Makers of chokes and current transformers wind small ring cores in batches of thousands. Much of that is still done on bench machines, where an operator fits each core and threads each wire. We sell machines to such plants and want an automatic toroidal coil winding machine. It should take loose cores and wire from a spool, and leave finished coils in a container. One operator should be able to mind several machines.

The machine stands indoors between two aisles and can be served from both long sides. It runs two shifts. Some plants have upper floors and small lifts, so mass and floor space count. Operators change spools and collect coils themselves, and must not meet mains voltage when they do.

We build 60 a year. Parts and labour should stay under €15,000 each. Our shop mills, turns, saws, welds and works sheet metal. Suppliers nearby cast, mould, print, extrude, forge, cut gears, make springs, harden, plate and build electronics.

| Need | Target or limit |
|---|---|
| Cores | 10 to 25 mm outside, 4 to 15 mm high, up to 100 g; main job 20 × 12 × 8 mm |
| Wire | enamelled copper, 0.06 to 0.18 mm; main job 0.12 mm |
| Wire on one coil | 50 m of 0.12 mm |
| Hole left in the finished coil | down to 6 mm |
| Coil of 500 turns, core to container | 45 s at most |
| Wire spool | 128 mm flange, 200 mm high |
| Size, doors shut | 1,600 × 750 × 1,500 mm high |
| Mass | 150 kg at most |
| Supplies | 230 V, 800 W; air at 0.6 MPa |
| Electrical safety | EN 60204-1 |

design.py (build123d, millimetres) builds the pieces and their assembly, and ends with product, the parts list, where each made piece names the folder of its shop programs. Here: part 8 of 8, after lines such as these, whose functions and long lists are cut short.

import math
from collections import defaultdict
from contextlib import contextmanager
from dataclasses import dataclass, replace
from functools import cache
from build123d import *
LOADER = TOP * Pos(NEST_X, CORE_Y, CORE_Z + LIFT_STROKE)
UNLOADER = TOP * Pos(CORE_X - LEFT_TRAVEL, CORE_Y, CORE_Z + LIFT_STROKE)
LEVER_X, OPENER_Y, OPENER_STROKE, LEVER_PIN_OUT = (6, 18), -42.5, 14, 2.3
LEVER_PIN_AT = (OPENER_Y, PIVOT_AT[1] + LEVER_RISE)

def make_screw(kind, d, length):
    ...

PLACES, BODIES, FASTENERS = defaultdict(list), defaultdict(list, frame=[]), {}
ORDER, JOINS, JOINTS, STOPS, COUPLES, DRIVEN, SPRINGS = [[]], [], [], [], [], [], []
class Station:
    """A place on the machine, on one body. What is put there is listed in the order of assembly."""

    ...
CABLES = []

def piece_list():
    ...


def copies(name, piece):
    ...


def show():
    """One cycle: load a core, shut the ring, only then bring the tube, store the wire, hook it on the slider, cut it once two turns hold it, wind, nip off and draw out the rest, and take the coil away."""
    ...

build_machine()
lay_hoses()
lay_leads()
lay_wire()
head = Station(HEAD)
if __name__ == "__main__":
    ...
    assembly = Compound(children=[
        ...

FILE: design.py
        *copies("Screw M3x5", make_screw("Screw", 3, 5)),  # Screw M3x5
        *copies("Screw M3x8", make_screw("Screw", 3, 8)),  # Screw M3x8
        *copies("Screw M4x10", make_screw("Screw", 4, 10)),  # Screw M4x10
        *copies("Screw M4x12", make_screw("Screw", 4, 12)),  # Screw M4x12
        *copies("Screw M4x16", make_screw("Screw", 4, 16)),  # Screw M4x16
        *copies("Screw M4x20", make_screw("Screw", 4, 20)),  # Screw M4x20
        *copies("Screw M4x25", make_screw("Screw", 4, 25)),  # Screw M4x25
        *copies("Screw M4x30", make_screw("Screw", 4, 30)),  # Screw M4x30
        *copies("Screw M4x35", make_screw("Screw", 4, 35)),  # Screw M4x35
        *copies("Screw M4x40", make_screw("Screw", 4, 40)),  # Screw M4x40
        *copies("Screw M4x8", make_screw("Screw", 4, 8)),  # Screw M4x8
        *copies("Screw M5x10", make_screw("Screw", 5, 10)),  # Screw M5x10
        *copies("Screw M5x12", make_screw("Screw", 5, 12)),  # Screw M5x12
        *copies("Screw M5x16", make_screw("Screw", 5, 16)),  # Screw M5x16
        *copies("Screw M5x20", make_screw("Screw", 5, 20)),  # Screw M5x20
        *copies("Screw M5x25", make_screw("Screw", 5, 25)),  # Screw M5x25
        *copies("Screw M5x6", make_screw("Screw", 5, 6)),  # Screw M5x6
        *copies("Screw M6x25", make_screw("Screw", 6, 25)),  # Screw M6x25
        *copies("Screw M8x25", make_screw("Screw", 8, 25)),  # Screw M8x25
        *copies("Set screw M3x4", make_screw("Set screw", 3, 4)),  # Set screw M3x4
        *copies("Set screw M4x6", make_screw("Set screw", 4, 6)),  # Set screw M4x6
        *copies("Set screw M5x6", make_screw("Set screw", 5, 6)),  # Set screw M5x6
    ])
    product = {
        "name": "Automatic toroidal coil winder",
        "yearly": 60,
        "pieces": piece_list(),
        "bodies": BODIES,
        "joins": JOINS,
        "joints": JOINTS,
        "drives": DRIVEN,
        "stops": STOPS,
        "couples": COUPLES,
        "springs": SPRINGS,
        # The opener's wheel springs the ring open at its joint; the blade's edge springs the anvil aside
        "bends": [["Storage ring-1", "Wheel tyre-1"], ["Storage ring-1", "Opener wheel shaft-1"], ["Shear anvil-1", "Shear blade-1"]],
        "loops": [{"between": ["ring opener", "opener lever"], "type": "slot", "at": head.point(LEVER_X[0] - 1, *LEVER_PIN_AT), "axis": [1, 0, 0], "along": [0, 1, 0]}],
        "tools": [{"on": "Core finger-3", "at": Station(LOADER).point(0, 0, 2), "payload_kg": 0.1}, {"on": "Core finger-1", "at": Station(UNLOADER).point(0, 0, 2), "payload_kg": 0.1}],
        # Supply rails
        #   230 V 10 A: plug, cord, wall gland, shelf gland, lockable main switch, two-pole breaker C10 with 30 mA trip; from there to the 24 V supply and the contactor
        #   230 V switched, through the contactor: servo drive (400 W, 2.8 A, 8.4 A peak) and feeder controller (0.4 A)
        #   24 V 10 A, from the supply by the terminal strip and its 2 A fuses: PLC 0.8 A, screen 0.3 A, safety relay 0.2 A, lamp 0.3 A, fan 0.1 A, valve board 0.3 A behind its 1 A fuse, sensors 0.4 A
        #   24 V switched, through the contactor's third pole: three stepper drives, 2 A each
        #   earth, 1.5 mm2: cord, stud on the partition, first bar; from it to supply, servo drive, feeder controller, terminal strip, cover and second bar; from that to table and doors;
        #   both vibrators by the third core of their leads, and the bowl's drive also by a strap to the table
        # What drives or reads each part, and by which cable; all pass the shelf in two bushes, one for power and one for signals
        #   ring servo: servo drive, 4 x 0.75 mm2; its encoder: servo drive, 6 x 0.14 mm2 shielded; both through the hose hole; it brakes electrically
        #   left and right slide motors (2.8 A): stepper drives 1 and 3, 4 x 0.5 mm2, through the table's lead holes and the wall glands
        #   index motor (1.5 A): stepper drive 2, 4 x 0.5 mm2, through the hose hole; all drives take step and direction from the PLC
        #   bowl and linear feeder: feeder controller, 3 x 0.75 mm2 with earth, through the right wall; the bowl's vibration sensor closes its loop; both pause while a core lies in the nest
        #   13 valves: PLC outputs by the valve board, 16 x 0.14 mm2; each feeds its cylinder by a red and a blue 4 mm tube, at 0.6 MPa, the third roller's at 0.15
        #   23 reed switches, at both ends of each cylinder's stroke and one on each gripper: 2 x 0.14 mm2 along their tubes to the junction box, then 25 x 0.14 mm2 to the PLC;
        #   each stroke waits for the switch of the one before, and the servo for ring shut, punch up and both lifts clear
        #   two home switches, three fibre amplifiers (ring count, turn count, core in the nest) and the regulator's pressure switch: PLC inputs, 3 x 0.14 mm2
        #   stop and reset buttons: safety relay, 4 x 0.25 mm2 down the control post; the relay drops the contactor and the air's dump valve
        #   start button, the two inching buttons on the head (3 x 0.25 mm2, through the hose hole), screen and tower: PLC; lamp and fan: terminal strip
        #   the PLC uses 34 of its 40 inputs (23 + 6, start, 2 inching, relay and servo alarm) and 27 of its 40 outputs (13 valves, 8 step and direction, 2 lamps, 2 feeders, servo enable and reset)
        "cables": CABLES,
        "order": ORDER[0],
        "show": show(),
        "spec": {"grams": 125000, "volts": 230, "watts": 800},
    }
